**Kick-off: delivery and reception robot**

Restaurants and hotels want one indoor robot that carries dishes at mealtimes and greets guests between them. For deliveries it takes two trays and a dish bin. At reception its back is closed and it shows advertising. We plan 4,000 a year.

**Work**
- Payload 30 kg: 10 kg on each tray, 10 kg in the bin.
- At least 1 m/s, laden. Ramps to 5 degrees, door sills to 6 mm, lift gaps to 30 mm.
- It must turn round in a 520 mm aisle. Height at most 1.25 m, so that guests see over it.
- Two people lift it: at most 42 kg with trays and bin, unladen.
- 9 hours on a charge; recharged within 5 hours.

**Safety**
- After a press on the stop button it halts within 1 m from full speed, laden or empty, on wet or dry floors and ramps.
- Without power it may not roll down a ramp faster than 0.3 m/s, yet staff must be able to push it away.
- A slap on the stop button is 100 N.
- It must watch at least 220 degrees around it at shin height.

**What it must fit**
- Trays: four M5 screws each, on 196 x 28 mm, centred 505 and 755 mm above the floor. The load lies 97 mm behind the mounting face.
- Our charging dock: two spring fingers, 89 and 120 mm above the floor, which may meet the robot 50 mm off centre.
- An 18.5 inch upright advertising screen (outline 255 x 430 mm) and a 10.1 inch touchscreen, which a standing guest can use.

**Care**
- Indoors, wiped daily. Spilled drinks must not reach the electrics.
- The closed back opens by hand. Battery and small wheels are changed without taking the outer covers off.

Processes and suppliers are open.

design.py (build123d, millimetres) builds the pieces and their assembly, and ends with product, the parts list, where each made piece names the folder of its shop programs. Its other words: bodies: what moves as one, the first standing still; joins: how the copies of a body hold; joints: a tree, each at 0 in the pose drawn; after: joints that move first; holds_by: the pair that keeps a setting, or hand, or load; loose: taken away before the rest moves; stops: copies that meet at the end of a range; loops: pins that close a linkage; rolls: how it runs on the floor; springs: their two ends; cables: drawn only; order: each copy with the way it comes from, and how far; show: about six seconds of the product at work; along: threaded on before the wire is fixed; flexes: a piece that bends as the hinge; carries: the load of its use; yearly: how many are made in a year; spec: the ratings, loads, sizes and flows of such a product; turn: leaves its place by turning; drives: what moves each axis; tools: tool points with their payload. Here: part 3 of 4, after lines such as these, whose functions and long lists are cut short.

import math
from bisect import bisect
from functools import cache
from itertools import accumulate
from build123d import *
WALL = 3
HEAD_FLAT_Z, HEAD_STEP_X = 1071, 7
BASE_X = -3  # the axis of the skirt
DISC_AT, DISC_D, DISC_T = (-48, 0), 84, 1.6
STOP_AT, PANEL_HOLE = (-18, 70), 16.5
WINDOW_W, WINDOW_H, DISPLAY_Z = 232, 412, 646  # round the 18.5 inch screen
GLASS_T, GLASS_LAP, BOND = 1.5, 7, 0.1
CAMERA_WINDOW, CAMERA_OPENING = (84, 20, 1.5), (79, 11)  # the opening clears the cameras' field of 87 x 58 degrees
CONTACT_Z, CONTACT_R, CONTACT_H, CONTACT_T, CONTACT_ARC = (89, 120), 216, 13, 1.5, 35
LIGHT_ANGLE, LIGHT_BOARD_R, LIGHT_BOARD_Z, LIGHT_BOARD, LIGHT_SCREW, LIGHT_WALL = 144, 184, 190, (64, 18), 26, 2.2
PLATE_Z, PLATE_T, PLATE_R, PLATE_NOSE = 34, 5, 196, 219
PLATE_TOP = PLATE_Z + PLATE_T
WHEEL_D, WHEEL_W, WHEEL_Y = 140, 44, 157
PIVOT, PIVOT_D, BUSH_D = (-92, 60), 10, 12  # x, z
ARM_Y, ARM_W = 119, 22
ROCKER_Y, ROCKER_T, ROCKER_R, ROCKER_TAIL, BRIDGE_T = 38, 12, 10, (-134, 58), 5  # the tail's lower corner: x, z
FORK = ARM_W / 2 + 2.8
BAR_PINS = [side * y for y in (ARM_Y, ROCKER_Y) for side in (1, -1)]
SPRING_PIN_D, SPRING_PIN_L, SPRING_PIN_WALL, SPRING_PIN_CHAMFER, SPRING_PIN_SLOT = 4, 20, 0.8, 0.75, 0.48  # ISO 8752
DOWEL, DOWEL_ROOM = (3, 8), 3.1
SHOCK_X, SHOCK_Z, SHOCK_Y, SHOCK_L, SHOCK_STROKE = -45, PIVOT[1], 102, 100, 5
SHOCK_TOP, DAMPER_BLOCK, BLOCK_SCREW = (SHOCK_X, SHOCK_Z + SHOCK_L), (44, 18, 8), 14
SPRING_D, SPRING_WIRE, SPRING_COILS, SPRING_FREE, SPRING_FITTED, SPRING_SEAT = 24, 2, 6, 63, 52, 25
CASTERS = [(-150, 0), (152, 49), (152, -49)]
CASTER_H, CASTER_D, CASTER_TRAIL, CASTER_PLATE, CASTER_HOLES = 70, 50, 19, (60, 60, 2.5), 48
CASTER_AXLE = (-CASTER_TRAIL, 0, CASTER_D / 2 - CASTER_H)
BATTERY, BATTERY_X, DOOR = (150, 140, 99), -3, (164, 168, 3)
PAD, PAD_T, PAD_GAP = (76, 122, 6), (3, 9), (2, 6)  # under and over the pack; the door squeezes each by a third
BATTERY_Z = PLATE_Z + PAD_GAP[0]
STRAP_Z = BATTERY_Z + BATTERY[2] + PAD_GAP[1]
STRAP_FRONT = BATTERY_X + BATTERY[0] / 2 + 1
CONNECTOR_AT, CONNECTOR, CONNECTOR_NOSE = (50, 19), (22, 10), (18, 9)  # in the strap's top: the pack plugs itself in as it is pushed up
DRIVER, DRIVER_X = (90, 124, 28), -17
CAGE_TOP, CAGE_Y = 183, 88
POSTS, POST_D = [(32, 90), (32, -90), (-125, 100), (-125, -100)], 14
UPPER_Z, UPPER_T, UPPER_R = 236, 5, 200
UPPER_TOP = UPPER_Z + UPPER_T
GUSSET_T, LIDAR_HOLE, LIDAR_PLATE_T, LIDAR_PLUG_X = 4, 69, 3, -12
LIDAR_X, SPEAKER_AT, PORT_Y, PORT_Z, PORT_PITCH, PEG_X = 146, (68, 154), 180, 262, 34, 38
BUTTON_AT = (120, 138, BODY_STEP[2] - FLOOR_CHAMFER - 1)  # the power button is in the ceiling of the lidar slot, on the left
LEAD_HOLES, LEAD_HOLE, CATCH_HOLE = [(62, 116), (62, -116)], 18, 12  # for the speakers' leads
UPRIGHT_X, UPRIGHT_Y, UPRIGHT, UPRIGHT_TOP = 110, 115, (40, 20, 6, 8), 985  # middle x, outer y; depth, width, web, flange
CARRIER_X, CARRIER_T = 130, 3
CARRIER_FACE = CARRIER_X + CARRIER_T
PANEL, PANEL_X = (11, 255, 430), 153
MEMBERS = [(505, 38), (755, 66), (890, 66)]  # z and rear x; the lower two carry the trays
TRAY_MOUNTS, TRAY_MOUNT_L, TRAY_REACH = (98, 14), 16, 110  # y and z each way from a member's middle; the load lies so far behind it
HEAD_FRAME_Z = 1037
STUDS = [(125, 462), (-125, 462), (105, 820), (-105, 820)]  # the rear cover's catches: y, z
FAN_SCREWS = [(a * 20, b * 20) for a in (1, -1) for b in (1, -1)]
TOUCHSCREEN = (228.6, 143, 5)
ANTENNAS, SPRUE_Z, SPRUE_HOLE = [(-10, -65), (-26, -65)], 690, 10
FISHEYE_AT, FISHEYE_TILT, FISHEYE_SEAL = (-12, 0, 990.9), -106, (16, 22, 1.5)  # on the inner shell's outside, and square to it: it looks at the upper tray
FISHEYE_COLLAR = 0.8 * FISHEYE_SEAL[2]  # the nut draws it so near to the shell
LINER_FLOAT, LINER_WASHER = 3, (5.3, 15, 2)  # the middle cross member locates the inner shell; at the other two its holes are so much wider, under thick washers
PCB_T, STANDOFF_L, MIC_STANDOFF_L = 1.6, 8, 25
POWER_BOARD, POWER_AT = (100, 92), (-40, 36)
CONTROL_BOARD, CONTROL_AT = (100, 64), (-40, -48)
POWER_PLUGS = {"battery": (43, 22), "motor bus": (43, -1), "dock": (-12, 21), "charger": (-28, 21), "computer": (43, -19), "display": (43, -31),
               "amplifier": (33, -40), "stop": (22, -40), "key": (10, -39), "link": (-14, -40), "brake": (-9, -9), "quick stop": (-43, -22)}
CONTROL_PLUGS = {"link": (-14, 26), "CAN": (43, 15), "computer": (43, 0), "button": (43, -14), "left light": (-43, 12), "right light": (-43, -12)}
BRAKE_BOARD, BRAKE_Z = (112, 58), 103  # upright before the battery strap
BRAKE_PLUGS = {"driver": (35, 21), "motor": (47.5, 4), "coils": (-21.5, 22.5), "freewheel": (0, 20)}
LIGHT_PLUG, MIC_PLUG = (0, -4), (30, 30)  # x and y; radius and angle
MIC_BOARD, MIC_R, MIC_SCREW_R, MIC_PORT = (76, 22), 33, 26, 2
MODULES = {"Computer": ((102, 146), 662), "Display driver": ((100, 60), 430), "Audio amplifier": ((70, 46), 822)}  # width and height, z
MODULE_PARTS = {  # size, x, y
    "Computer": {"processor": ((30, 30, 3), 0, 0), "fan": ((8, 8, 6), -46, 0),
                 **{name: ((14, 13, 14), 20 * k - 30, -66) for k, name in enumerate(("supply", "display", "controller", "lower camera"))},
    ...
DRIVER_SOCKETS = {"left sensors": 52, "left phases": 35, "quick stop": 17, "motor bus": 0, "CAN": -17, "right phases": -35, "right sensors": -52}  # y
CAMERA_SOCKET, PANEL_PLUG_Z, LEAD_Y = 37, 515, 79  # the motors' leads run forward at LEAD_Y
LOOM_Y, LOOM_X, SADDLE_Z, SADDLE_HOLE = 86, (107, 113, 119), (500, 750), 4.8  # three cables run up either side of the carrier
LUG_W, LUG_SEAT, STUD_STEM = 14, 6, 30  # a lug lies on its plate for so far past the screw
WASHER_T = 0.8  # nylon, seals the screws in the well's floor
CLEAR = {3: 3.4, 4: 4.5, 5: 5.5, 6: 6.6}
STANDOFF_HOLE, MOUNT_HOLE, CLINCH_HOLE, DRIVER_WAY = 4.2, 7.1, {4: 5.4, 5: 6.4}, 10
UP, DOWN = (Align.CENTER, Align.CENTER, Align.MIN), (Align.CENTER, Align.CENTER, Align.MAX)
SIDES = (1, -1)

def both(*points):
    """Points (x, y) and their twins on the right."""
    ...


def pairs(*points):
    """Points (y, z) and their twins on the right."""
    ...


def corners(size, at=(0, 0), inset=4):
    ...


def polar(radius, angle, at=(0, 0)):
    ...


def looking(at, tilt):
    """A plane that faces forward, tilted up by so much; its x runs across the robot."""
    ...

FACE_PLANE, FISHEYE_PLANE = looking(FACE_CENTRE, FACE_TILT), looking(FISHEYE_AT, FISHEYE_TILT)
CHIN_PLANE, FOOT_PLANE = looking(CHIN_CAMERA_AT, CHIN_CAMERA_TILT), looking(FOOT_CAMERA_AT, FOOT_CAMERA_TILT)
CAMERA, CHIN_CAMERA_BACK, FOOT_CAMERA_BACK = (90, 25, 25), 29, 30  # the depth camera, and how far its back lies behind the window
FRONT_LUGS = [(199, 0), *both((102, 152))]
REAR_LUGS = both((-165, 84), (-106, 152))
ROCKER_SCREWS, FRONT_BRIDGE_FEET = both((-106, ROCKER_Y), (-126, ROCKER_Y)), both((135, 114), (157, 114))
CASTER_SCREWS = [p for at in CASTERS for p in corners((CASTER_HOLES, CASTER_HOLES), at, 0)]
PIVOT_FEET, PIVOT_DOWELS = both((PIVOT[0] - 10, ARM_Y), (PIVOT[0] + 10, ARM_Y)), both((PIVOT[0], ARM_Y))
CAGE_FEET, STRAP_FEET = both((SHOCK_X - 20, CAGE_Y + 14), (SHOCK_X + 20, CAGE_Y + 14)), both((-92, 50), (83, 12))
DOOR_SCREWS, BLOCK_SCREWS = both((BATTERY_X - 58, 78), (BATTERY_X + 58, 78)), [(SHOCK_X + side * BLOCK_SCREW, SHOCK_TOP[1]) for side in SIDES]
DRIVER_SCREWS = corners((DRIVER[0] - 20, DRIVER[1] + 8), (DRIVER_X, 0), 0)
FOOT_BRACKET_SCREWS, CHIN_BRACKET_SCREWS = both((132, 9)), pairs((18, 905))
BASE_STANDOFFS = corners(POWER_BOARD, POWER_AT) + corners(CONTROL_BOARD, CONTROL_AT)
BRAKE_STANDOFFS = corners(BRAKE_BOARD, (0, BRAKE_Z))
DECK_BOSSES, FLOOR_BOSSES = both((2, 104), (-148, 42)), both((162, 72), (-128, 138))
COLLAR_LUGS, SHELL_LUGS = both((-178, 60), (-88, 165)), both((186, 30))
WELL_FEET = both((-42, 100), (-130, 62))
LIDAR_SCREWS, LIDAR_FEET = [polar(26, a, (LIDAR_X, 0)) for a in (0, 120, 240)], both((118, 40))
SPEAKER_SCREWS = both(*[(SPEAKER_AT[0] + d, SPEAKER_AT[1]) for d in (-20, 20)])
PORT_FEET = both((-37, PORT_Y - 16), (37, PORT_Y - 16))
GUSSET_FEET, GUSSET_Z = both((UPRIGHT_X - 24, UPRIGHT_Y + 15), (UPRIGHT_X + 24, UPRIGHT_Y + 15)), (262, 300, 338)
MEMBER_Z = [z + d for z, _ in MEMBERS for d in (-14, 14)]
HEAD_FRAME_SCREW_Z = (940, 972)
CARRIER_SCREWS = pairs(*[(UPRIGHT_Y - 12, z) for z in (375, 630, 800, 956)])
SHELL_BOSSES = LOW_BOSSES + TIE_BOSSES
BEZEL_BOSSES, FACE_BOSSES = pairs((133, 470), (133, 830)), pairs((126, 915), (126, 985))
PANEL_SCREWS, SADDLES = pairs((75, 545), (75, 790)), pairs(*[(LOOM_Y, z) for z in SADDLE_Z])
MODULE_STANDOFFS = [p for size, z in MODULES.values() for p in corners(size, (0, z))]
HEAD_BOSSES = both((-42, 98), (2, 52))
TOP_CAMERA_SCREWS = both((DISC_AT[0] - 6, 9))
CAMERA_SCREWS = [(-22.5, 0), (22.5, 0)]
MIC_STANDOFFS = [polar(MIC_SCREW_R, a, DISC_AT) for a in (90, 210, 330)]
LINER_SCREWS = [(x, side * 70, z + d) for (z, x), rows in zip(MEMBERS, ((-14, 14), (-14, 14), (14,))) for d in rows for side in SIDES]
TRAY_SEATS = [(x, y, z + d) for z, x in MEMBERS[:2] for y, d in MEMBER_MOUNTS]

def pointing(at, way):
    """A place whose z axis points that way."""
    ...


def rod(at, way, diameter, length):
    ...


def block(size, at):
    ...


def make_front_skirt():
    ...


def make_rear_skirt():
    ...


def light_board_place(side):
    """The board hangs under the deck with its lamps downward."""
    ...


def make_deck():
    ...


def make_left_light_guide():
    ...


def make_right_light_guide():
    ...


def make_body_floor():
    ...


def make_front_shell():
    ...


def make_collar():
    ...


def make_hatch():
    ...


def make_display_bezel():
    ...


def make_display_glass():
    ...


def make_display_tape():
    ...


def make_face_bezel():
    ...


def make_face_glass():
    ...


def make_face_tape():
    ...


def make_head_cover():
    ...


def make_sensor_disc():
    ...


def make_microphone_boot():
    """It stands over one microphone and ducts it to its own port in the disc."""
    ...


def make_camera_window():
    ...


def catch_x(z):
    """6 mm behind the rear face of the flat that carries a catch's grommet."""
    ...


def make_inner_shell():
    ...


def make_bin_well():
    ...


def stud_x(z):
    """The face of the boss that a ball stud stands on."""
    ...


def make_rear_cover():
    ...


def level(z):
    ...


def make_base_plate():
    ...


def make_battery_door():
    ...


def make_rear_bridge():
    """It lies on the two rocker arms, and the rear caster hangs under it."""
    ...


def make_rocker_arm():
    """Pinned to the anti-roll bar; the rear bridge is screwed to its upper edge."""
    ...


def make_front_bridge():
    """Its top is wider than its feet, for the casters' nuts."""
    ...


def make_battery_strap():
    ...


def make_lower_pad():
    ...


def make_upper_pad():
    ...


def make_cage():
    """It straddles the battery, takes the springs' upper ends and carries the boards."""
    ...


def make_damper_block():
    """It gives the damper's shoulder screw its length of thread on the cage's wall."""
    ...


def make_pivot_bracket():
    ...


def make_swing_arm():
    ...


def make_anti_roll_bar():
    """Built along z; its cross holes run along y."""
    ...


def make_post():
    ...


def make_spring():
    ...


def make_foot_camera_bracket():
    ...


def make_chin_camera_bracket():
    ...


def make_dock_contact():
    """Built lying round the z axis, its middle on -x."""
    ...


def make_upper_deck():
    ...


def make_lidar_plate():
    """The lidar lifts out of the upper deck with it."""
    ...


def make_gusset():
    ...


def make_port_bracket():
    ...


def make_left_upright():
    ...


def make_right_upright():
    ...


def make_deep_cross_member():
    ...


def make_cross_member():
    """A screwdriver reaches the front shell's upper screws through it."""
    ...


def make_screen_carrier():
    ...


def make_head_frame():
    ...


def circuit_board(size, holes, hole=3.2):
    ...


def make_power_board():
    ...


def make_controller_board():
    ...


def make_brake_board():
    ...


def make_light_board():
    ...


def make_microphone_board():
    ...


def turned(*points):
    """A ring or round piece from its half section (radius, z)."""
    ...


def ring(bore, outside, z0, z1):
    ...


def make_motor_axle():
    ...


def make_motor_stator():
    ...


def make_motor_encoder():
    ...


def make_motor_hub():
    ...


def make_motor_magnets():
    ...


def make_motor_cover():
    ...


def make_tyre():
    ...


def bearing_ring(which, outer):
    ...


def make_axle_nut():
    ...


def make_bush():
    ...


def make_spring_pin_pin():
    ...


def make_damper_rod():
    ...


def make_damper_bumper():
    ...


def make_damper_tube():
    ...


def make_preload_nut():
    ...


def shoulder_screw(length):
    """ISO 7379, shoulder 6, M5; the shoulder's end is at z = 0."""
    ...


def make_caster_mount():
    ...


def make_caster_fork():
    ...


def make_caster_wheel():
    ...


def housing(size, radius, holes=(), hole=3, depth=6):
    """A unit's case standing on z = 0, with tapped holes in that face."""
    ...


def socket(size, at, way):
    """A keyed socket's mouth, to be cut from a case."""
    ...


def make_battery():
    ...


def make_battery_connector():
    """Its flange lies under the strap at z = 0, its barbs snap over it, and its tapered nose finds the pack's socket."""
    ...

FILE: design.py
def make_motor_driver():
    with BuildPart() as driver:
        add(housing((DRIVER[0], DRIVER[1] + 18, 2), 3, [(x - DRIVER_X, y) for x, y in DRIVER_SCREWS], CLEAR[4]))
        add(housing((DRIVER[0], DRIVER[1] - 2, DRIVER[2]), 2))
        with Locations((0, 0, DRIVER[2])), GridLocations(0, 8, 1, 14):
            Box(DRIVER[0], 5, 10, mode=Mode.SUBTRACT)  # fins
        add([socket((14, 8), (DRIVER[0] / 2, y, 12), (1, 0, 0)) for y in DRIVER_SOCKETS.values()], mode=Mode.SUBTRACT)
    return driver.part


def make_depth_camera():
    with BuildPart() as camera:
        add(housing(CAMERA, 11, CAMERA_SCREWS))
        with Locations(*[(x, 0, CAMERA[2]) for x in (-32, -14, 18, 32)]):
            Cylinder(4, 2, mode=Mode.SUBTRACT)
        add(socket((9, 4.5), (CAMERA_SOCKET, 0, 0), (0, 0, -1)), mode=Mode.SUBTRACT)
    return camera.part


def make_lidar():
    """It hangs from z = 0; the dark turret scans the slot."""
    with BuildPart() as lidar:
        add(turned((0, 0), (33, 0), (33, -38), (31, -40), (23, -40), (23, -71), (21, -73), (0, -73)))
        add([rod((x - LIDAR_X, y, 0), (0, 0, -1), 3, 7) for x, y in LIDAR_SCREWS], mode=Mode.SUBTRACT)
        add(socket((10, 5), (LIDAR_PLUG_X, 0, 0), (0, 0, 1)), mode=Mode.SUBTRACT)
    return lidar.part


def make_speaker():
    with BuildPart() as speaker:
        add(housing((56, 38, 34), 8, [(-20, 0), (20, 0)], depth=7))
        with Locations((0, 0, 29)):
            Cone(5, 16, 5, align=UP, mode=Mode.SUBTRACT)
        add([socket((8, 5), (-6, side * 19, 18), (0, side, 0)) for side in SIDES], mode=Mode.SUBTRACT)
    return speaker.part


def make_display_panel():
    """It stands on its back at z = 0, x across the robot."""
    with BuildPart() as panel:
        add(housing((PANEL[1], PANEL[2], PANEL[0]), 1.5, [(y, z - DISPLAY_Z) for y, z in PANEL_SCREWS], 4, 7))
        add(socket((22, 5), (0, PANEL_PLUG_Z - DISPLAY_Z, 0), (0, 0, -1)), mode=Mode.SUBTRACT)
    return panel.part


def make_touchscreen():
    with BuildPart() as screen:
        Box(*TOUCHSCREEN, align=UP)
    return screen.part


def module(name):
    """A bought board on z = 0 with its chips and sockets."""
    size = MODULES[name][0]
    with BuildPart() as board:
        add(circuit_board(size, corners(size)))
        add([block(part, (x, y, PCB_T + part[2] / 2)) for part, x, y in MODULE_PARTS[name].values()])
    return board.part


def make_computer():
    return module("Computer")


def make_heat_sink():
    with BuildPart() as sink:
        Box(62, 62, 13, align=UP)
        with Locations((0, 0, 3)), GridLocations(5, 0, 12, 1):
            Box(3.4, 62, 10, align=UP, mode=Mode.SUBTRACT)
        with Locations(*FAN_SCREWS):
            Box(6.6, 7, 13, align=UP)
            Cylinder(1.5, 13, align=UP, mode=Mode.SUBTRACT)
    return sink.part


def make_fan():
    with BuildPart() as fan:
        add(housing((50, 50, 10), 4, FAN_SCREWS, CLEAR[3], 10))
        Cylinder(23.5, 10, align=UP, mode=Mode.SUBTRACT)
        Cylinder(10, 10, align=UP)
        with Locations((0, 0, 5)), PolarLocations(16.5, 7):
            Box(15, 8, 1, rotation=(35, 0, 0))
    return fan.part


def make_display_driver():
    return module("Display driver")


def make_audio_amplifier():
    return module("Audio amplifier")


def make_top_camera():
    with BuildPart() as camera:
        add(housing((26, 26, 12), 3, [(x - DISC_AT[0], y) for x, y in TOP_CAMERA_SCREWS]))
        with Locations((0, 0, 12)):
            Cylinder(8, HEAD_FLAT_Z - HEAD_FRAME_Z - 15, align=UP)
        add(socket((8, 4), (13, 0, 6), (1, 0, 0)), mode=Mode.SUBTRACT)
    return camera.part


def make_fisheye_camera():
    """Its collar seats on the sealing ring at z = 0, and the lens stands out beyond the collar."""
    with BuildPart() as camera:
        add(turned((0, -28), (7, -28), (7, -14), (8, -13), (8, 0), (11, 0), (11, 2), (9.5, 3), (7, 3), (7, 7.5), (0, 7.5)))
        fillet(camera.edges().group_by(Axis.Z)[-1], 4)
    return camera.part


def make_antenna():
    return housing((10, 34, 0.5), 1)


# Panel parts have a 16 mm thread; the collar seats at z = 0.
def make_stop_body():
    return turned((0, -28), (7.5, -28), (7.5, -10), (8, -10), (8, 0), (10, 0), (10, 3), (6.6, 3), (6.6, -5), (0, -5))


def make_stop_head():
    with BuildPart() as head:
        add(turned((0, -1), (6.5, -1), (6.5, 7.2), (15, 7.2), (15, 17), (0, 17)))
        fillet(head.edges().group_by(Axis.Z)[-1], 5)
        with Locations((0, 0, 17)):  # the dish in its top
            Cone(7.5, 9, 0.8, align=DOWN, mode=Mode.SUBTRACT)
    return head.part


def make_panel_nut():
    with BuildPart() as nut:
        with BuildSketch():
            RegularPolygon(9.5, 6, major_radius=False)
            Circle(8, mode=Mode.SUBTRACT)
        extrude(amount=3)
    return nut.part


def panel_part(mouth):
    with BuildPart() as part:
        add(turned((0, -22), (6.5, -22), (6.5, -12), (8, -12), (8, 0), (9.5, 0), (9.5, 2), (8.5, 3), (0, 3)))
        add(mouth, mode=Mode.SUBTRACT)
    return part.part


def make_key_switch():
    return panel_part(block((2, 8, 20), (0, 0, 0)))


def make_power_button():
    return panel_part(rod((0, 0, 2.2), (0, 0, 1), 12, 2))


def make_freewheel_switch():
    """Its three stages stand behind the 2 mm panel, whose face is z = 0."""
    return turned((0, -48), (14, -48), (14, -2), (8, -2), (8, 6.5), (7.5, 7), (3, 7), (3, -2), (0, -2))


def make_freewheel_knob():
    with BuildPart() as knob:
        add(turned((0, -1.9), (2.95, -1.9), (2.95, 7.5), (7, 7.5), (7, 11), (0, 11)))
        with Locations((0, 0, 11)):
            Box(4, 13, 10, align=UP)
        fillet(knob.edges().group_by(Axis.Z)[-1], 1.5)
    return knob.part


def make_charge_socket():
    return panel_part(socket((9, 8), (0, 0, 0), (0, 0, 1)))


def make_service_socket():
    return panel_part(block((12.5, 5, 20), (0, 0, 0)))


def make_grommet():
    return turned((4, -2), (8, -2), (8, 0), (6, 0), (6, 2), (7, 2), (7, 2.8), (5.8, 4), (4, 4))


def make_cable_grommet():
    return turned((5.5, -2), (8.8, -2), (10, -0.8), (10, 0), (LEAD_HOLE / 2, 0), (LEAD_HOLE / 2, UPPER_T), (11, UPPER_T), (11, UPPER_T + 1.5), (5.5, UPPER_T + 1.5))


def make_wire_saddle():
    """It stands on the carrier at z = 0; its barb snaps behind the sheet."""
    with BuildPart() as saddle:
        with BuildSketch(Plane.XZ):
            with Locations((0, 14.5)):
                RectangleRounded(13, 29, 2)
            with Locations((0, 16.5)):
                RectangleRounded(10, 22, 2, mode=Mode.SUBTRACT)
        extrude(amount=2.5, both=True)
        add(turned((0, 0), (2.35, 0), (2.35, -CARRIER_T), (2.9, -CARRIER_T), (1.5, -CARRIER_T - 4), (0, -CARRIER_T - 4)))
    return saddle.part


def make_ball_stud():
    """Its collar seats on the boss at z = 0; the bulb snaps behind the grommet."""
    head = [(r, STUD_STEM + z) for r, z in ((3, 0), (5, 0), (5, 2), (3.95, 2), (3.95, 8), (4.6, 9), (4.6, 10), (2.5, 14), (0, 14))]
    return turned((0, -10), (2.1, -10), (2.1, 0), (4.5, 0), (4.5, 2), (3, 2), *head)


def hexagon_spacer(shank, reach):
    """It stands on the screen carrier at z = 0."""
    length = PANEL_X - CARRIER_FACE
    with BuildPart() as spacer:
        with BuildSketch():
            RegularPolygon(3.5, 6, major_radius=False)
        extrude(amount=length)
        add(rod((0, 0, length), (0, 0, 1), shank, reach))
        add(rod((0, 0, 0), (0, 0, 1), 4, 9), mode=Mode.SUBTRACT)
    return spacer.part


def make_ring_terminal():
    with BuildPart() as terminal:
        add(ring(4.3, 8, 0, 0.8))
        add(block((9, 4, 0.8), (7.5, 0, 0.4)))
        add(block((6, 4, 4), (10, 0, 2)))
    return terminal.part


# ---- Fasteners ----
def screw(diameter, length, head, height, key=0):
    """A socket screw, or with no key a cross-recessed one."""
    with BuildPart() as part:
        Cylinder(head / 2, height, align=UP)
        fillet(part.edges().group_by(Axis.Z)[-1], 0.4 if height >= diameter else 0.6 * height)
        Cylinder(diameter / 2, length, align=DOWN)
        with BuildSketch(level(0.45 * height)):
            if key:
                RegularPolygon(key / 2, 6, major_radius=False)
            else:
                Rectangle(0.9 * diameter, 0.22 * diameter)
                Rectangle(0.22 * diameter, 0.9 * diameter)
        extrude(amount=height, mode=Mode.SUBTRACT)
    return part.part


def make_nut():
    with BuildPart() as nut:
        with BuildSketch():
            RegularPolygon(3.5, 6, major_radius=False)
            Circle(2, mode=Mode.SUBTRACT)
        extrude(amount=3.2)
    return nut.part


def clinch_nut(thread, body):
    shank = CLINCH_HOLE[thread] / 2
    return turned((thread / 2, -0.9), (shank, -0.9), (shank, 0), (body / 2, 0), (body / 2, 2), (thread / 2, 2))


def make_dowel():
    with BuildPart() as dowel:
        Cylinder(DOWEL[0] / 2, DOWEL[1], align=UP)
        chamfer(dowel.edges().filter_by(GeomType.CIRCLE), 0.3)
    return dowel.part


def make_stud():
    return turned((0, 0), (2, 0), (2, 14.5), (1.5, 15), (0, 15))


HEADS = {"ISO7380 M5": (5, 9.5, 2.75, 3), "ISO4762 M6": (6, 10, 6, 5), "ISO7045 M4": (4, 8, 3.1), "ISO7045 M3": (3, 5.6, 2.4),
         "TAPPING 4.2": (4.2, 8, 3.4), "TAPPING 2.9": (2.9, 5.5, 2.4)}  # thread, head, its height, key

@cache
def standard(size):
    kind, _, length = size.partition("x")
    if kind in HEADS:
        return screw(HEADS[kind][0], float(length), *HEADS[kind][1:])
    if kind.startswith("STANDOFF"):
        return ring(*{"STANDOFF M3": (3, STANDOFF_HOLE), "STANDOFF M5": (5, MOUNT_HOLE)}[kind], 0, float(length))
    if kind.startswith("CLINCH"):
        return clinch_nut(*{"CLINCH M4": (4, 7.9), "CLINCH M5": (5, 8.7)}[kind])
    return {"STUD M4": make_stud, "ISO4032 M4": make_nut, "ISO2338 3": make_dowel, "NYLON M4": lambda: ring(4.3, 9, 0, WASHER_T)}[kind]()


# ---- Where the copies stand; of a pair the first is the left one ----
X, Y, Z, BACK, RIGHT, BELOW = (1, 0, 0), (0, 1, 0), (0, 0, 1), (-1, 0, 0), (0, -1, 0), (0, 0, -1)


def on_level(z, points, way=Z):
    return [pointing((x, y, z), way) for x, y in points]


def on_front(x, points, way=X):
    return [pointing((x, y, z), way) for y, z in points]


def on_sides(y, points, out=1):
    """At (x, z) on either side, pointing outward or inward."""
    return [Location(Plane((x, side * y, z), X, (0, side * out, 0))) for x, z in points for side in SIDES]


def backward(x, z):
    return Location(Plane((x, 0, z), RIGHT, BACK))


def turned_round(x=0):
    """A left piece and the same piece on the right."""
    return [Location(), Pos(2 * x, 0, 0) * Rot(0, 0, 180)]


def at_cameras(back):
    return [Location(FOOT_PLANE.offset(-FOOT_CAMERA_BACK - back)), Location(CHIN_PLANE.offset(-CHIN_CAMERA_BACK - back))]


FLIP = Rot(180, 0, 0)
BOARD_Z, MIC_Z, MODULE_X = CAGE_TOP - 3 + STANDOFF_L, HEAD_FRAME_Z + MIC_STANDOFF_L, CARRIER_FACE - STANDOFF_L
DRIVER_Z, CONTACT_X, STOP_Z = STRAP_Z + 2, BASE_X - CONTACT_R, HEAD_FLAT_Z - 0.4
HUBS = on_sides(WHEEL_Y, [(0, WHEEL_D / 2)])
ARMS = [Pos(0, side * ARM_Y, 0) for side in SIDES]
DAMPERS = [Pos(SHOCK_X, side * SHOCK_Y, SHOCK_Z) for side in SIDES]
BUSHES = [arm * Location(Plane((PIVOT[0], side * (FORK - 1.5), PIVOT[1]), X, (0, -side, 0))) for arm in ARMS for side in SIDES]
BRAKE, BOOTS = Location(looking((STRAP_FRONT + STANDOFF_L, 0, BRAKE_Z), 0)), on_level(MIC_Z + PCB_T, [polar(MIC_R, 60 * k, DISC_AT) for k in range(6)])
TOUCH = Location(FACE_PLANE) * Pos(0, 0, -GLASS_T - BOND - TOUCHSCREEN[2])  # laminated to the glass with clear adhesive
SWIVELS = [Pos(x, y, CASTER_H) for x, y in CASTERS]
PORTS = on_sides(PORT_Y, [(side * PORT_PITCH / 2, PORT_Z) for side in SIDES])
BUTTON, FISHEYE = Pos(BUTTON_AT) * FLIP, Location(FISHEYE_PLANE.offset(FISHEYE_COLLAR))
PANEL_NUTS = [PORTS[0] * Pos(0, 0, -2) * FLIP, PORTS[1], *[port * Pos(0, 0, -2) * FLIP for port in PORTS[2:]],  # the freewheel switch comes from inside
              *[place * Pos(0, 0, -WALL) * FLIP for place in (Pos(*STOP_AT, HEAD_FLAT_Z), BUTTON, Location(FISHEYE_PLANE))]]
LINER_SEATS = [pointing((x - WALL, y, z), BACK) for x, y, z in LINER_SCREWS]
CATCHES = [*[pointing((catch_x(z) + 6, y, z), X) for y, z in STUDS], *on_sides(PORT_Y, pairs((PEG_X, PORT_Z)), -1)]  # the rear cover's, then the hatches'
LIGHT_BOARDS = [light_board_place(side) for side in SIDES]
COMPUTER = backward(MODULE_X, MODULES["Computer"][1])
CONTACTS, TERMINAL_X = [(0, z) for z in CONTACT_Z], CONTACT_X + 7.2  # the lug is gripped between two nuts, not on plastic
# Fasteners: their standard size, and their places. Machine screws come with a locking patch, which these names leave out
FASTENERS = {
    "Bridge screw": ("ISO7380 M5x8", on_level(PLATE_TOP + 3, FRONT_BRIDGE_FEET)),
    "Rocker screw": ("ISO7380 M5x12", on_level(CASTER_H + BRIDGE_T, ROCKER_SCREWS)),
    "Pivot screw": ("ISO7380 M5x12", on_level(PLATE_Z, PIVOT_FEET, BELOW)),
    "Caster screw": ("ISO7380 M5x8", on_level(CASTER_H - CASTER_PLATE[2], CASTER_SCREWS, BELOW)),
    "Door screw": ("ISO7380 M5x8", on_level(PLATE_Z - DOOR[2], DOOR_SCREWS, BELOW)),
    "Strap screw": ("ISO7380 M5x8", on_level(PLATE_TOP + 2, STRAP_FEET)),
    "Cage screw": ("ISO7380 M5x8", on_level(PLATE_TOP + 3, CAGE_FEET)),
    "Block screw": ("ISO7380 M5x10", on_sides(CAGE_Y - 3, BLOCK_SCREWS, -1)),
    "Column screw": ("ISO7380 M5x10", [place for sheet, rows in ((GUSSET_T, GUSSET_Z), (3, MEMBER_Z)) for place in on_sides(UPRIGHT_Y + sheet, [(UPRIGHT_X, z) for z in rows])]),
    "Carrier screw": ("ISO7380 M5x10", on_front(CARRIER_FACE, CARRIER_SCREWS)),
    "Gusset screw": ("ISO7380 M5x10", on_level(UPPER_TOP + GUSSET_T, GUSSET_FEET)),
    "Head frame screw": ("ISO7380 M5x10", on_sides(UPRIGHT_Y + 3, [(UPRIGHT_X, z) for z in HEAD_FRAME_SCREW_Z])),
    "Inner shell screw": ("ISO7380 M5x12", [place * Pos(0, 0, LINER_WASHER[2]) for place in LINER_SEATS]),
    "Lower post screw": ("ISO4762 M6x16", on_level(PLATE_Z, POSTS, BELOW)),
    "Upper post screw": ("ISO4762 M6x16", on_level(UPPER_TOP, POSTS)),
    "Driver screw": ("ISO7045 M4x8", on_level(DRIVER_Z + 2, DRIVER_SCREWS)),
    "Skirt screw": ("ISO7045 M4x8", on_level(PLATE_Z - WALL, FRONT_LUGS + REAR_LUGS, BELOW)),
    "Foot bracket screw": ("ISO7045 M4x8", on_level(CASTER_H + 5, FOOT_BRACKET_SCREWS)),
    "Chin bracket screw": ("ISO7045 M4x8", on_front(CARRIER_FACE + 2, CHIN_BRACKET_SCREWS)),
    "Port bracket screw": ("ISO7045 M4x6", on_level(UPPER_TOP + 2, PORT_FEET)),
    "Collar screw": ("ISO7045 M4x8", on_level(UPPER_TOP + WALL, COLLAR_LUGS + SHELL_LUGS)),
    "Well screw": ("ISO7045 M4x10", on_level(UPPER_TOP + WALL + WASHER_T, WELL_FEET)),
    "Well washer": ("NYLON M4", on_level(UPPER_TOP + WALL, WELL_FEET)),
    "Panel screw": ("ISO7045 M4x8", on_front(CARRIER_X, PANEL_SCREWS, BACK)),
    "Face screw": ("ISO7045 M4x8", on_front(CARRIER_X, FACE_BOSSES, BACK)),
    "Board screw": ("ISO7045 M3x6", on_level(BOARD_Z + PCB_T, BASE_STANDOFFS)),
    "Brake board screw": ("ISO7045 M3x6", on_front(STRAP_FRONT + STANDOFF_L + PCB_T, BRAKE_STANDOFFS)),
    "Module screw": ("ISO7045 M3x6", on_front(MODULE_X - PCB_T, MODULE_STANDOFFS, BACK)),
    "Fan screw": ("ISO7045 M3x16", [COMPUTER * Pos(*at, PCB_T + 26) for at in FAN_SCREWS]),
    "Microphone screw": ("ISO7045 M3x6", on_level(MIC_Z + PCB_T, MIC_STANDOFFS)),
    "Depth camera screw": ("ISO7045 M3x6", [place * Pos(*at) * FLIP for place in at_cameras(2) for at in CAMERA_SCREWS]),
    "Top camera screw": ("ISO7045 M3x8", on_level(HEAD_FRAME_Z, TOP_CAMERA_SCREWS, BELOW)),
    "Lidar screw": ("ISO7045 M3x8", on_level(UPPER_TOP + LIDAR_PLATE_T, LIDAR_SCREWS)),
    "Lidar plate screw": ("ISO7045 M4x8", on_level(UPPER_TOP + LIDAR_PLATE_T, LIDAR_FEET)),
    "Speaker screw": ("ISO7045 M3x10", on_level(UPPER_TOP, SPEAKER_SCREWS)),
    "Deck screw": ("TAPPING 4.2x16", on_level(UPPER_TOP, DECK_BOSSES)),
    "Floor screw": ("TAPPING 4.2x16", on_level(UPPER_TOP, FLOOR_BOSSES)),
    "Shell screw": ("TAPPING 4.2x13", on_front(CARRIER_X, SHELL_BOSSES, BACK)),
    "Bezel screw": ("TAPPING 4.2x13", on_front(CARRIER_X, BEZEL_BOSSES, BACK)),
    "Head screw": ("TAPPING 4.2x13", on_level(HEAD_FRAME_Z, HEAD_BOSSES, BELOW)),
    "Light screw": ("TAPPING 2.9x9.5", [place * Pos(side * LIGHT_SCREW, 0, PCB_T) for place in LIGHT_BOARDS for side in SIDES]),
    "Board standoff": ("STANDOFF M3x8", on_level(CAGE_TOP - 3, BASE_STANDOFFS)),
    "Brake board standoff": ("STANDOFF M3x8", on_front(STRAP_FRONT, BRAKE_STANDOFFS)),
    "Tray mount": (f"STANDOFF M5x{TRAY_MOUNT_L}", [pointing((x + 3, y, z), BACK) for x, y, z in TRAY_SEATS]),
    "Module standoff": ("STANDOFF M3x8", on_front(CARRIER_FACE, MODULE_STANDOFFS, BACK)),
    "Microphone standoff": (f"STANDOFF M3x{MIC_STANDOFF_L}", on_level(HEAD_FRAME_Z, MIC_STANDOFFS)),
    "Clinch nut": ("CLINCH M5", [pointing((x + 3, y, z + d), X) for z, x in MEMBERS for y, d in pairs((70, -14), (70, 14))]),
    "Caster nut": ("CLINCH M5", on_level(CASTER_H + 3, CASTER_SCREWS[4:])),
    "Pivot nut": ("CLINCH M5", on_level(PLATE_TOP + 3, PIVOT_FEET)),
    "Driver nut": ("CLINCH M4", on_level(STRAP_Z, DRIVER_SCREWS, BELOW)),
    "Foot bracket nut": ("CLINCH M4", on_level(CASTER_H, FOOT_BRACKET_SCREWS, BELOW)),
    "Chin bracket nut": ("CLINCH M4", on_front(CARRIER_X, CHIN_BRACKET_SCREWS, BACK)),
    "Contact stud": ("STUD M4x15", on_front(CONTACT_X - CONTACT_T, CONTACTS)),
    "Contact nut": ("ISO4032 M4", on_front(CONTACT_X + 4, CONTACTS)),
    "Terminal nut": ("ISO4032 M4", on_front(TERMINAL_X + 0.8, CONTACTS)),
    "Pivot dowel": (f"ISO2338 {DOWEL[0]}x{DOWEL[1]}", on_level(PLATE_Z, PIVOT_DOWELS)),
}


def fasteners(name):
    size, places = FASTENERS[name]
    return [(place, standard(size)) for place in places]


if __name__ == "__main__":
    assembly = Compound(children=[
        Location() * make_base_plate(),  # Base plate-1
        Location() * make_rear_bridge(),  # Rear bridge-1
        Location() * make_front_bridge(),  # Front bridge-1
        *[place * part for part in [make_caster_mount()] for place in SWIVELS],  # Caster mount
        *[place * part for part in [make_caster_fork()] for place in SWIVELS],  # Caster fork
        *[place * Pos(CASTER_AXLE) * Rot(-90 * side, 0, 0) * part for part in [make_caster_wheel()] for place in SWIVELS for side in SIDES],  # Caster wheel
        *[place * part for part in [make_pivot_bracket()] for place in ARMS],  # Pivot bracket
        *[place * part for part in [make_swing_arm()] for place in ARMS],  # Swing arm
        *[place * part for part in [make_bush()] for place in BUSHES],  # Bush
        Location(Plane((PIVOT[0], 0, PIVOT[1]), X, RIGHT)) * make_anti_roll_bar(),  # Anti-roll bar-1
        *[Pos(0, y, 0) * part for part in [make_rocker_arm()] for y in BAR_PINS[2:]],  # Rocker arm
        *[Pos(PIVOT[0], y, PIVOT[1] + SPRING_PIN_L / 2) * Rot(0, 0, 90) * part for part in [make_spring_pin_pin()] for y in BAR_PINS],  # Spring pin
        *[place * part for part in [make_motor_axle()] for place in HUBS],  # Motor axle
        *[place * part for part in [make_motor_stator()] for place in HUBS],  # Motor stator
        *[place * part for part in [make_motor_encoder()] for place in HUBS],  # Motor encoder
        *[place * part for part in [make_motor_hub()] for place in HUBS],  # Motor hub
        *[place * part for part in [make_motor_magnets()] for place in HUBS],  # Motor magnets
        *[place * part for part in [make_motor_cover()] for place in HUBS],  # Motor cover
        *[place * part for part in [make_tyre()] for place in HUBS],  # Tyre
        *[place * part for part in [bearing_ring("inboard", False)] for place in HUBS],  # Inboard bearing inner ring
        *[place * part for part in [bearing_ring("inboard", True)] for place in HUBS],  # Inboard bearing outer ring
        *[place * part for part in [bearing_ring("outboard", False)] for place in HUBS],  # Outboard bearing inner ring
        *[place * part for part in [bearing_ring("outboard", True)] for place in HUBS],  # Outboard bearing outer ring
        *[place * part for part in [make_axle_nut()] for place in on_sides(ARM_Y - ARM_W / 2, [(0, WHEEL_D / 2)], -1)],  # Axle nut
        *[place * part for part in [make_damper_rod()] for place in DAMPERS],  # Damper rod
        *[place * part for part in [make_damper_bumper()] for place in DAMPERS],  # Damper bumper
        *[place * part for part in [make_damper_tube()] for place in DAMPERS],  # Damper tube
        *[place * Pos(0, 0, SPRING_SEAT) * part for part in [make_spring()] for place in DAMPERS],  # Spring
        *[place * Pos(0, 0, SPRING_SEAT + SPRING_FITTED) * part for part in [make_preload_nut()] for place in DAMPERS],  # Preload nut
        *[place * part for part in [shoulder_screw(12)] for place in on_sides(ARM_Y - ARM_W / 2, [(SHOCK_X, SHOCK_Z)], -1)],  # Lower damper screw
        *[place * part for part in [shoulder_screw(12)] for place in on_sides(CAGE_Y + DAMPER_BLOCK[2], [SHOCK_TOP])],  # Upper damper screw
        *[place * part for part in [make_damper_block()] for place in on_sides(CAGE_Y, [SHOCK_TOP])],  # Damper block
        Location() * make_battery_door(),  # Battery door-1
        Pos(BATTERY_X, 0, PLATE_Z) * make_lower_pad(),  # Lower pad-1
        Pos(BATTERY_X, 0, BATTERY_Z) * make_battery(),  # Battery-1
        Pos(BATTERY_X, 0, STRAP_Z - PAD_T[1]) * make_upper_pad(),  # Upper pad-1
        Location() * make_battery_strap(),  # Battery strap-1
        Pos(*CONNECTOR_AT, STRAP_Z) * make_battery_connector(),  # Battery connector-1
        BRAKE * make_brake_board(),  # Brake board-1
        Pos(DRIVER_X, 0, DRIVER_Z) * make_motor_driver(),  # Motor driver-1
        Location() * make_cage(),  # Cage-1
        Pos(*POWER_AT, BOARD_Z) * make_power_board(),  # Power board-1
        Pos(*CONTROL_AT, BOARD_Z) * make_controller_board(),  # Controller board-1
        *[place * part for part in [make_post()] for place in on_level(PLATE_TOP, POSTS)],  # Post
        Location() * make_foot_camera_bracket(),  # Foot camera bracket-1
        Location() * make_chin_camera_bracket(),  # Chin camera bracket-1
        *[place * part for part in [make_depth_camera()] for place in at_cameras(0)],  # Depth camera
        *[Location(plane.offset(-CAMERA_WINDOW[2])) * part for part in [make_camera_window()] for plane in (FOOT_PLANE, CHIN_PLANE)],  # Camera window
        Location() * make_front_skirt(),  # Front skirt-1
        Location() * make_rear_skirt(),  # Rear skirt-1
        *[Pos(BASE_X, 0, z) * part for part in [make_dock_contact()] for z in CONTACT_Z],  # Dock contact
        *[Location(Plane((TERMINAL_X, 0, z), Y, X)) * part for part in [make_ring_terminal()] for z in CONTACT_Z],  # Ring terminal
        Location() * make_deck(),  # Deck-1
        Location() * make_left_light_guide(),  # Left light guide-1
        Location() * make_right_light_guide(),  # Right light guide-1
        *[place * part for part in [make_light_board()] for place in LIGHT_BOARDS],  # Light board
        Location() * make_upper_deck(),  # Upper deck-1
        *[place * part for part in [make_cable_grommet()] for place in on_level(UPPER_Z, LEAD_HOLES)],  # Cable grommet
        Location() * make_body_floor(),  # Body floor-1
        Location() * make_lidar_plate(),  # Lidar plate-1
        Pos(LIDAR_X, 0, UPPER_TOP) * make_lidar(),  # Lidar-1
        *[Pos(x, y, UPPER_Z) * FLIP * part for part in [make_speaker()] for x, y in both(SPEAKER_AT)],  # Speaker
        *[place * part for part in [make_port_bracket()] for place in turned_round()],  # Port bracket
        PORTS[0] * make_key_switch(),  # Key switch-1
        PORTS[1] * make_freewheel_switch(),  # Freewheel switch-1
        PORTS[1] * make_freewheel_knob(),  # Freewheel knob-1
        PORTS[2] * make_charge_socket(),  # Charge socket-1
        PORTS[3] * make_service_socket(),  # Service socket-1
        BUTTON * make_power_button(),  # Power button-1
        *[place * part for part in [make_panel_nut()] for place in PANEL_NUTS],  # Panel nut
        *[place * part for part in [make_gusset()] for place in turned_round(UPRIGHT_X)],  # Gusset
        Location() * make_left_upright(),  # Left upright-1
        Location() * make_right_upright(),  # Right upright-1
        Pos(0, 0, MEMBERS[0][0]) * make_deep_cross_member(),  # Deep cross member-1
        *[Pos(0, 0, z) * part for part in [make_cross_member()] for z, _ in MEMBERS[1:]],  # Cross member
        Location() * make_screen_carrier(),  # Screen carrier-1
        *[backward(CARRIER_X, z) * Pos(-y, 0, 0) * part for part in [make_wire_saddle()] for y, z in SADDLES],  # Wire saddle
        COMPUTER * make_computer(),  # Computer-1
        COMPUTER * Pos(0, 0, PCB_T + 3) * make_heat_sink(),  # Heat sink-1
        COMPUTER * Pos(0, 0, PCB_T + 16) * make_fan(),  # Fan-1
        backward(MODULE_X, MODULES["Display driver"][1]) * make_display_driver(),  # Display driver-1
        backward(MODULE_X, MODULES["Audio amplifier"][1]) * make_audio_amplifier(),  # Audio amplifier-1
        Location(looking((PANEL_X, 0, DISPLAY_Z), 0)) * make_display_panel(),  # Display panel-1
        *[place * part for part in [hexagon_spacer(4, 6)] for place in on_front(CARRIER_FACE, PANEL_SCREWS)],  # Panel spacer
        *[place * part for part in [hexagon_spacer(4.2, 10)] for place in on_front(CARRIER_FACE, FACE_BOSSES)],  # Face spacer
        Location() * make_head_frame(),  # Head frame-1
        Pos(*DISC_AT, HEAD_FRAME_Z + 3) * make_top_camera(),  # Positioning camera-1
        FISHEYE * make_fisheye_camera(),  # Fisheye camera-1
        FISHEYE * ring(*FISHEYE_SEAL[:2], -FISHEYE_SEAL[2], 0),  # Fisheye seal-1
        Pos(*DISC_AT, MIC_Z) * make_microphone_board(),  # Microphone board-1
        *[place * part for part in [make_microphone_boot()] for place in BOOTS],  # Microphone boot
        Location() * make_collar(),  # Collar-1
        Location() * make_front_shell(),  # Front shell-1
        *[place * part for part in [make_hatch()] for place in turned_round()],  # Hatch
        Location() * make_head_cover(),  # Head cover-1
        Pos(*DISC_AT, HEAD_FLAT_Z - DISC_T) * make_sensor_disc(),  # Sensor disc-1
        Pos(*STOP_AT, STOP_Z) * make_stop_body(),  # Stop switch-1
        Pos(*STOP_AT, STOP_Z) * make_stop_head(),  # Stop button-1
        *[Pos(x, y, HEAD_FLAT_Z - WALL - BOND) * FLIP * part for part in [make_antenna()] for x, y in ANTENNAS],  # Antenna
        Location() * make_display_bezel(),  # Display bezel-1
        Location() * make_display_glass(),  # Display glass-1
        Location() * make_display_tape(),  # Display tape-1
        Location() * make_face_bezel(),  # Face bezel-1
        Location() * make_face_glass(),  # Face glass-1
        Location() * make_face_tape(),  # Face tape-1
        TOUCH * make_touchscreen(),  # Touchscreen-1
        Location() * make_bin_well(),  # Bin well-1
        Location() * make_inner_shell(),  # Inner shell-1
        *[place * part for part in [ring(*LINER_WASHER[:2], 0, LINER_WASHER[2])] for place in LINER_SEATS],  # Inner shell washer
        *[place * part for part in [make_grommet()] for place in CATCHES],  # Grommet
        Location() * make_rear_cover(),  # Rear cover-1
        *[pointing((stud_x(z), y, z), X) * part for part in [make_ball_stud()] for y, z in STUDS],  # Ball stud
        *[place * part for place, part in fasteners("Bridge screw")],  # Bridge screw
        *[place * part for place, part in fasteners("Rocker screw")],  # Rocker screw
        *[place * part for place, part in fasteners("Pivot screw")],  # Pivot screw
        *[place * part for place, part in fasteners("Caster screw")],  # Caster screw
        *[place * part for place, part in fasteners("Door screw")],  # Door screw
        *[place * part for place, part in fasteners("Strap screw")],  # Strap screw
        *[place * part for place, part in fasteners("Cage screw")],  # Cage screw
        *[place * part for place, part in fasteners("Block screw")],  # Block screw
        *[place * part for place, part in fasteners("Column screw")],  # Column screw
        *[place * part for place, part in fasteners("Carrier screw")],  # Carrier screw
        *[place * part for place, part in fasteners("Gusset screw")],  # Gusset screw
        *[place * part for place, part in fasteners("Head frame screw")],  # Head frame screw
        *[place * part for place, part in fasteners("Inner shell screw")],  # Inner shell screw
        *[place * part for place, part in fasteners("Lower post screw")],  # Lower post screw
        *[place * part for place, part in fasteners("Upper post screw")],  # Upper post screw
        *[place * part for place, part in fasteners("Driver screw")],  # Driver screw
        *[place * part for place, part in fasteners("Skirt screw")],  # Skirt screw
        *[place * part for place, part in fasteners("Foot bracket screw")],  # Foot bracket screw
        *[place * part for place, part in fasteners("Chin bracket screw")],  # Chin bracket screw
        *[place * part for place, part in fasteners("Port bracket screw")],  # Port bracket screw
        *[place * part for place, part in fasteners("Collar screw")],  # Collar screw
        *[place * part for place, part in fasteners("Well screw")],  # Well screw
        *[place * part for place, part in fasteners("Well washer")],  # Well washer
        *[place * part for place, part in fasteners("Panel screw")],  # Panel screw
        *[place * part for place, part in fasteners("Face screw")],  # Face screw
        *[place * part for place, part in fasteners("Board screw")],  # Board screw
        *[place * part for place, part in fasteners("Brake board screw")],  # Brake board screw
        *[place * part for place, part in fasteners("Module screw")],  # Module screw
        *[place * part for place, part in fasteners("Fan screw")],  # Fan screw
        *[place * part for place, part in fasteners("Microphone screw")],  # Microphone screw
        *[place * part for place, part in fasteners("Depth camera screw")],  # Depth camera screw
        *[place * part for place, part in fasteners("Top camera screw")],  # Top camera screw
        *[place * part for place, part in fasteners("Lidar screw")],  # Lidar screw
        *[place * part for place, part in fasteners("Lidar plate screw")],  # Lidar plate screw
        *[place * part for place, part in fasteners("Speaker screw")],  # Speaker screw
        *[place * part for place, part in fasteners("Deck screw")],  # Deck screw
        *[place * part for place, part in fasteners("Floor screw")],  # Floor screw
        *[place * part for place, part in fasteners("Shell screw")],  # Shell screw
        *[place * part for place, part in fasteners("Bezel screw")],  # Bezel screw
        *[place * part for place, part in fasteners("Head screw")],  # Head screw
        *[place * part for place, part in fasteners("Light screw")],  # Light screw
        *[place * part for place, part in fasteners("Board standoff")],  # Board standoff
        *[place * part for place, part in fasteners("Brake board standoff")],  # Brake board standoff
        *[place * part for place, part in fasteners("Tray mount")],  # Tray mount
        *[place * part for place, part in fasteners("Module standoff")],  # Module standoff
        *[place * part for place, part in fasteners("Microphone standoff")],  # Microphone standoff
        *[place * part for place, part in fasteners("Clinch nut")],  # Clinch nut
        *[place * part for place, part in fasteners("Caster nut")],  # Caster nut
        *[place * part for place, part in fasteners("Pivot nut")],  # Pivot nut
        *[place * part for place, part in fasteners("Driver nut")],  # Driver nut
        *[place * part for place, part in fasteners("Foot bracket nut")],  # Foot bracket nut
        *[place * part for place, part in fasteners("Chin bracket nut")],  # Chin bracket nut
        *[place * part for place, part in fasteners("Contact stud")],  # Contact stud
        *[place * part for place, part in fasteners("Contact nut")],  # Contact nut
        *[place * part for place, part in fasteners("Terminal nut")],  # Terminal nut
        *[place * part for place, part in fasteners("Pivot dowel")],  # Pivot dowel
    ])


def every(name, count=0):
    return [f"{name}-{k + 1}" for k in range(count or len(FASTENERS[name][1]))]


def copies(number, *names):
    return [f"{name}-{number}" for name in names]


def put(what, way=Z, travel=40):
    return {"put": what if isinstance(what, list) else [what], "from": list(way), "travel": travel}


def fit(name, way=Z, travel=20):
    """All fasteners of that name."""
    return put(every(name), way, travel)


def fit_sides(name, out=1):
    return [put(every(name)[k::2], (0, side * out, 0), 20) for k, side in enumerate(SIDES)]


def group(name, first, *steps):
    return {"group": name, "steps": [{"put": first if isinstance(first, list) else [first]}, *steps]}


def made(name, material, finish):
    return {name: {"folder": name.lower().replace(" ", "_").replace("-", "_"), "material": material, "finish": finish}}


def bought(name, sold_as, finish, grams, material=None, threads=None):
    return {name: {"bought": sold_as, "finish": finish, "grams": grams, **({"material": material} if material else {}), **({"threads": threads} if threads else {})}}


def thread(male, d, pitch, z0, z1, points=((0, 0),)):
    return [{"male": male, "d": d, "pitch": pitch, "from": [x, y, z0], "to": [x, y, z1]} for x, y in points]


def swing(stroke):
    """The arm's angle when the damper is shorter by so much."""
    arm, top = complex(SHOCK_X - PIVOT[0], SHOCK_Z - PIVOT[1]), complex(SHOCK_X - PIVOT[0], SHOCK_Z + SHOCK_L - PIVOT[1])
    spread = [math.acos((abs(arm) ** 2 + abs(top) ** 2 - length ** 2) / (2 * abs(arm) * abs(top))) for length in (SHOCK_L, SHOCK_L - stroke)]
    return round(math.degrees(spread[0] - spread[1]), 2)


YELLOW, GREY, TRIM, BLACK = "#ffd23c plastic", "#6d6d72 plastic", "#38383c plastic", "#111114 plastic"
STEEL, SHEET, ZINC, BARE = "mild steel S235", "aluminium 5052-H32", "zinc steel", "aluminium"
MOTOR = "brushless hub motor 5.5 inch 24 V 150 W with tyre, Hall sensors and 1024-line encoder"
CASTER, DAMPER = "twin-wheel swivel castor 50 mm 400 N, plate 60 x 60, polyurethane, ball race", "oil damper 100 mm, stroke 10, threaded body M18 x 1, eyes 12 x 11.6"
DISPLAY_GLASS = "toughened curved cover glass 246 x 426 x 1.5, smoked, with its 1 mm acrylic mounting tape"
FACE_GLASS = "toughened cover glass 1.5 mm for a 10.1 inch screen, smoked, with its 1 mm acrylic mounting tape"
STOP = "emergency stop switch 16 mm, latching, 1 NC, 30 V 3 A"
FREEWHEEL = "miniature rotary cam switch, 2 positions 0-1, 5-pole, 30 V 10 A, for a 16 mm hole"
HAND = list(zip(("left", "right"), SIDES, (1, 2)))
FIXED = ["Motor axle", "Motor stator", "Motor encoder", "Inboard bearing inner ring", "Outboard bearing inner ring"]
TURNING = ["Motor hub", "Motor magnets", "Motor cover", "Tyre", "Inboard bearing outer ring", "Outboard bearing outer ring"]
CASTER_WHEELS = [(k // 2 + 1, k + 1, (x - CASTER_TRAIL, y + side * 12, CASTER_D / 2)) for k, ((x, y), side) in enumerate((at, side) for at in CASTERS for side in SIDES)]
ROCKER = ["Anti-roll bar-1", *every("Rocker arm", 2), "Spring pin-3", "Spring pin-4", "Rear bridge-1", *every("Rocker screw"), "Caster mount-1", *every("Caster screw", 4)]
FOOT_WAY, CHIN_WAY, FACE_WAY, FISHEYE_WAY = (tuple(plane.z_dir) for plane in (FOOT_PLANE, CHIN_PLANE, FACE_PLANE, FISHEYE_PLANE))
MEMBER_COPIES = ["Deep cross member-1", "Cross member-1", "Cross member-2"]
TRAYS = [(member, [x - TRAY_REACH, 0, z + 25]) for member, (z, x) in zip(MEMBER_COPIES[:2], MEMBERS)]


def against(way):
    return [-w for w in way]


def wheel_unit(hand, side, n):
    """The steps that build one wheel's arm and its bracket aside."""
    out, inward = (0, side, 0), (0, -side, 0)
    return [
        group(f"{hand} damper", copies(n, "Damper rod", "Damper bumper", "Damper tube"), put(f"Spring-{n}", Z, 110), put(f"Preload nut-{n}", Z, 50)),
        group(f"{hand} arm", f"Swing arm-{n}", put(copies(n, *FIXED, *TURNING), out, 45), put(f"Axle nut-{n}", inward, 20),
              put(f"@{hand} damper", inward, 30), put(f"Lower damper screw-{n}", inward, 30)),
        group(f"{hand} bracket", f"Pivot bracket-{n}", put(every("Pivot nut")[n - 1::2], Z, 10),
              *[{"put": [f"Bush-{2 * n - 1 + k}"], "path": [[0, -way * 8, 0], [0, 0, 30]]} for k, way in enumerate(SIDES)]),
        group(f"{hand} unit", f"@{hand} arm", put(f"@{hand} bracket", BELOW, 45))]


def cable(diameter, *way, finish="black rubber"):
    """A cable over these corners, each rounded to 3.6 diameters. A body's name among them: that body carries the rest."""
    corners = [Vector(p) for p in way if not isinstance(p, str)]
    change, body = next(((k, p) for k, p in enumerate(way) if isinstance(p, str)), (len(way), None))
    through = [["frame", corners[0], (corners[1] - corners[0]).normalized()]]
    for k, (a, b, c) in enumerate(zip(corners, corners[1:], corners[2:]), 1):
        before, after = (b - a).normalized(), (c - b).normalized()
        cut = 3.6 * diameter * math.tan(math.radians(before.get_angle(after)) / 2)
        through += [[body if k >= change else "frame", point, along] for point, along in ((b - before * cut, before), (b + after * cut, after))]
    through.append([body or "frame", corners[-1], (corners[-1] - corners[-2]).normalized()])
    return {"d": diameter, "finish": finish, "through": [[on, *[[round(v, 2) for v in vector] for vector in vectors]] for on, *vectors in through]}


def plug(plugs, at, name, rise, depth=5, shift=0):
    """Up out of a socket on one of the base's boards, as far as that height."""
    return [(at[0] + plugs[name][0], at[1] + plugs[name][1] + shift, z) for z in (BOARD_Z + PCB_T + depth, rise)]

def power(*where, **how):
    return plug(POWER_PLUGS, POWER_AT, *where, **how)


def control(*where, **how):
    return plug(CONTROL_PLUGS, CONTROL_AT, *where, **how)


def into(module, name, run):
    """Straight into a socket at a module's edge, from so far away."""
    (width, length, height), x, y = MODULE_PARTS[module][name]
    (half, top), middle = (s / 2 for s in MODULES[module][0]), Vector(MODULE_X - PCB_T - height / 2, -x, MODULES[module][1] + y)
    out, reach = (Vector(0, -x / abs(x), 0), width / 2) if half - abs(x) < top - abs(y) else (Vector(0, 0, y / abs(y)), length / 2)
    return [middle + out * (reach + run), middle + out * (reach - 0.5)]


def from_head(name):
    """Down the neck behind the amplifier, into the computer's upper edge."""
    end = into("Computer", name, 25)
    return [(98, end[0].Y, 965), (98, end[0].Y, 790), *end]


def from_camera(place):
    return [(place * Pos(CAMERA_SOCKET, 0, z)).position for z in (3, -16)]


def from_port(number, y):
    return [(PORTS[number] * Pos(0, 0, z)).position for z in (-21.5, y - PORT_Y)]


def from_driver(name, x, shift=0):
    return [(at, DRIVER_SOCKETS[name] + shift, DRIVER_Z + 12) for at in (DRIVER_X + DRIVER[0] / 2 - 4, x)]


def from_brake(name, side, run):
    """Out of a socket at the brake board's edge, so far past that edge: the motors' sockets open sideways, the others upward."""
    (x, y), (half, top) = BRAKE_PLUGS[name], (size / 2 for size in BRAKE_BOARD)
    return [(BRAKE * Pos(*((side * (half + over), y) if name == "motor" else (side * x, top + over)), PCB_T + 2.7)).position for over in (-3, run)]


def into_axle(hand, side, x, rise):
    """Back beside the battery, where it hangs free and flexes with the wheel's travel, and into the motor's hollow axle."""
    z = WHEEL_D / 2 + rise
    return [(x, side * LEAD_Y, z), f"{hand} arm", (0, side * LEAD_Y, z), (0, side * (WHEEL_Y - 9.5), z)]


def loom(side, lane, top):
    """Up through the wire saddles on the carrier, as far as that height."""
    return [(LOOM_X[lane], side * LOOM_Y, z) for z in (SADDLE_Z[0] - 30, top)]


POLES = ("black rubber", "red rubber")

# Electrics
# Rails:
#   25.2 V, 30 A   from the pack (own protection board and thermistor) over the connector in the strap and the 30 A main fuse on the power board
#   switched       25.2 V behind a 5 A fuse, the main transistor and the key switch. The power button turns the transistor on, the controller holds it, and
#                  lets go once the computer has halted or the pack is low; all rails below but the charge are then dead
#   motor bus      25.2 V, 20 A at the wheels' peak, through the stop relay, whose coil a timer on the stop switch's line holds: the button cuts both drives.
#                  22 ohms charge the driver before the relay closes, and the controller reads the bus, so it finds a welded contact
#   brake coils    25.2 V, 70 mA, beside the stop relay's coil, over one pole of the freewheel switch
#   charge         29.4 V, 7.3 A from the dock contacts or the charge socket, each through an ideal diode of its own, and a 10 A fuse: the pack charges
#                  when flat or switched off, and neither the pack nor the other charger can feed the bare contacts
#   12 V, 5 A      power board's converter, from the switched rail: computer (and its fan), display driver and panel, amplifier, lights
#   5 V, 3 A       power board's converter, from the same: controller board, which makes its own 3.3 V
#   USB 5 V        from the computer: lidar, four cameras, touchscreen, service socket; 3.3 V from the computer: microphones
# A hub motor takes 6 A at its rated torque and 17 A at its peak. It has two leads through its axle, whose plugs pass the axle's nut: the phases
# (3 x 1 mm2, PTFE) go over the brake board to one channel of the driver, and the Hall sensors and encoder (8 x 0.08 mm2, screened) straight to it.
# The driver brakes in service, and takes its orders over CAN from the controller board, which also reads the stop circuit and the power button.
# The stop button opens the driver's quick-stop input, and the driver ramps both wheels down at 0.7 m/s2: from 1.05 m/s in 1.5 s and 0.8 m, empty or laden, with no skid
# on a level floor or a dry slope. About 2 s after the press the timer drops the relays, whatever driver and controller do; with the key off or the pack dead they drop at once.
# The brake board's relays then part the motors from the driver and short their phases through four poles of the freewheel switch, behind the right hatch.
# A monitor on that board reads the wheels' speed from the phases, and the stop switch's line over the coils' lead. If the wheels haven't lost 0.06 m/s 0.15 s after the press,
# it drops the board's relays itself.
# The two motors drag with 255 N s/m; like its kind, the robot has no holding brake, and laden it creeps down 5 degrees at 0.2 m/s.
CABLES = [
    *[cable(3.6, *power("battery", 222, 13, shift), (34, 56 + shift, 222), *[(CONNECTOR_AT[0] + shift, CONNECTOR_AT[1], STRAP_Z + z) for z in (28, 9)], finish=finish)
      for shift, finish in zip((-3.6, 3.6), POLES)],
    *[cable(3.6, *power("motor bus", 221, 13, shift), (34, 24 + shift, 221), *from_driver("motor bus", 42, shift)[::-1], finish=finish) for shift, finish in zip((3.6, -3.6), POLES)],
    *[lead for hand, side, _ in HAND for lead in (
        cable(5, *from_driver(f"{hand} phases", 40), *from_brake("driver", side, 18)[::-1]),
        cable(5, *from_brake("motor", side, LEAD_Y - BRAKE_BOARD[0] / 2), *into_axle(hand, side, 85, -2.1)),
        cable(4, *from_driver(f"{hand} sensors", 36), (72, side * LEAD_Y, 151), *into_axle(hand, side, 72, 2.6)))],
    cable(3, *power("brake", 222), (0, -14, 222), (50, -17, 198), (53, -18, 149), *from_brake("coils", 1, 17)[::-1]),
    cable(5, *[(PORTS[1] * Pos(0, 0, z)).position for z in (-47.5, -66)], (36, -60, 254), (36, -8, 254), (48, -6, 151), *from_brake("freewheel", 1, 19)[::-1]),
    cable(2.5, *power("quick stop", 205), (-40, -7, 205), (24, -7, 196), (33, 17, 176), *from_driver("quick stop", 34)[::-1], finish="yellow rubber"),
    cable(3, *control("CAN", 208), (40, -19, 208), *from_driver("CAN", 40)[::-1]),
    *[cable(3, (TERMINAL_X + 2, 12, z), (TERMINAL_X + 2, 24, z), (-150, 34 + shift, z + 20), (-120, 40 + shift, 200), (-92, 42 + shift, 203), (-76, 42 + shift, 220),
            *power("dock", 220, 8, shift)[::-1], finish=finish) for z, shift, finish in zip(CONTACT_Z, (-2.5, 2.5), POLES)],
    cable(4, *from_port(2, 144), (14, 112, PORT_Z), (16, 47, 260), (16, 47, 229), *power("charger", 229, 8)[::-1]),
    cable(3, *from_port(0, 120), (28, 30, 258), (28, 30, 231), *power("key", 231, 8)[::-1]),
    cable(3, Vector(BUTTON_AT) + (0, 0, 21.5), (*BUTTON_AT[:2], 229), (74, 60, 229), (70, -62, 229), *control("button", 229)[::-1]),
    cable(1.5, *power("link", 204), *control("link", 204)[::-1], finish="grey rubber"),
    *[cable(3, *[(place * Pos(*LIGHT_PLUG, z)).position for z in (6, 22)], (-108, y, 168), (-108, y, 207), *control(f"{hand} light", 207)[::-1])
      for (hand, _, _), place, y in zip(HAND, LIGHT_BOARDS, (-36, -60))],
    cable(4, *power("computer", 213, 8), (16, 16, 238), (84, 30, 470), *into("Computer", "supply", 45)),
    cable(3, *power("display", 212), (24, 8, 240), *into("Display driver", "supply", 40)),
    cable(3, *power("amplifier", 208), (20, -4, 232), (40, 20, 300), *loom(1, 2, 830), *into("Audio amplifier", "supply", 8)[1:]),
    cable(4, *power("stop", 212), (12, 4, 232), (30, 36, 300), *loom(1, 0, 900), (100, 70, 995), (20, 70, 1015), (*STOP_AT, 1018), (*STOP_AT, STOP_Z - 27.5), finish="yellow rubber"),
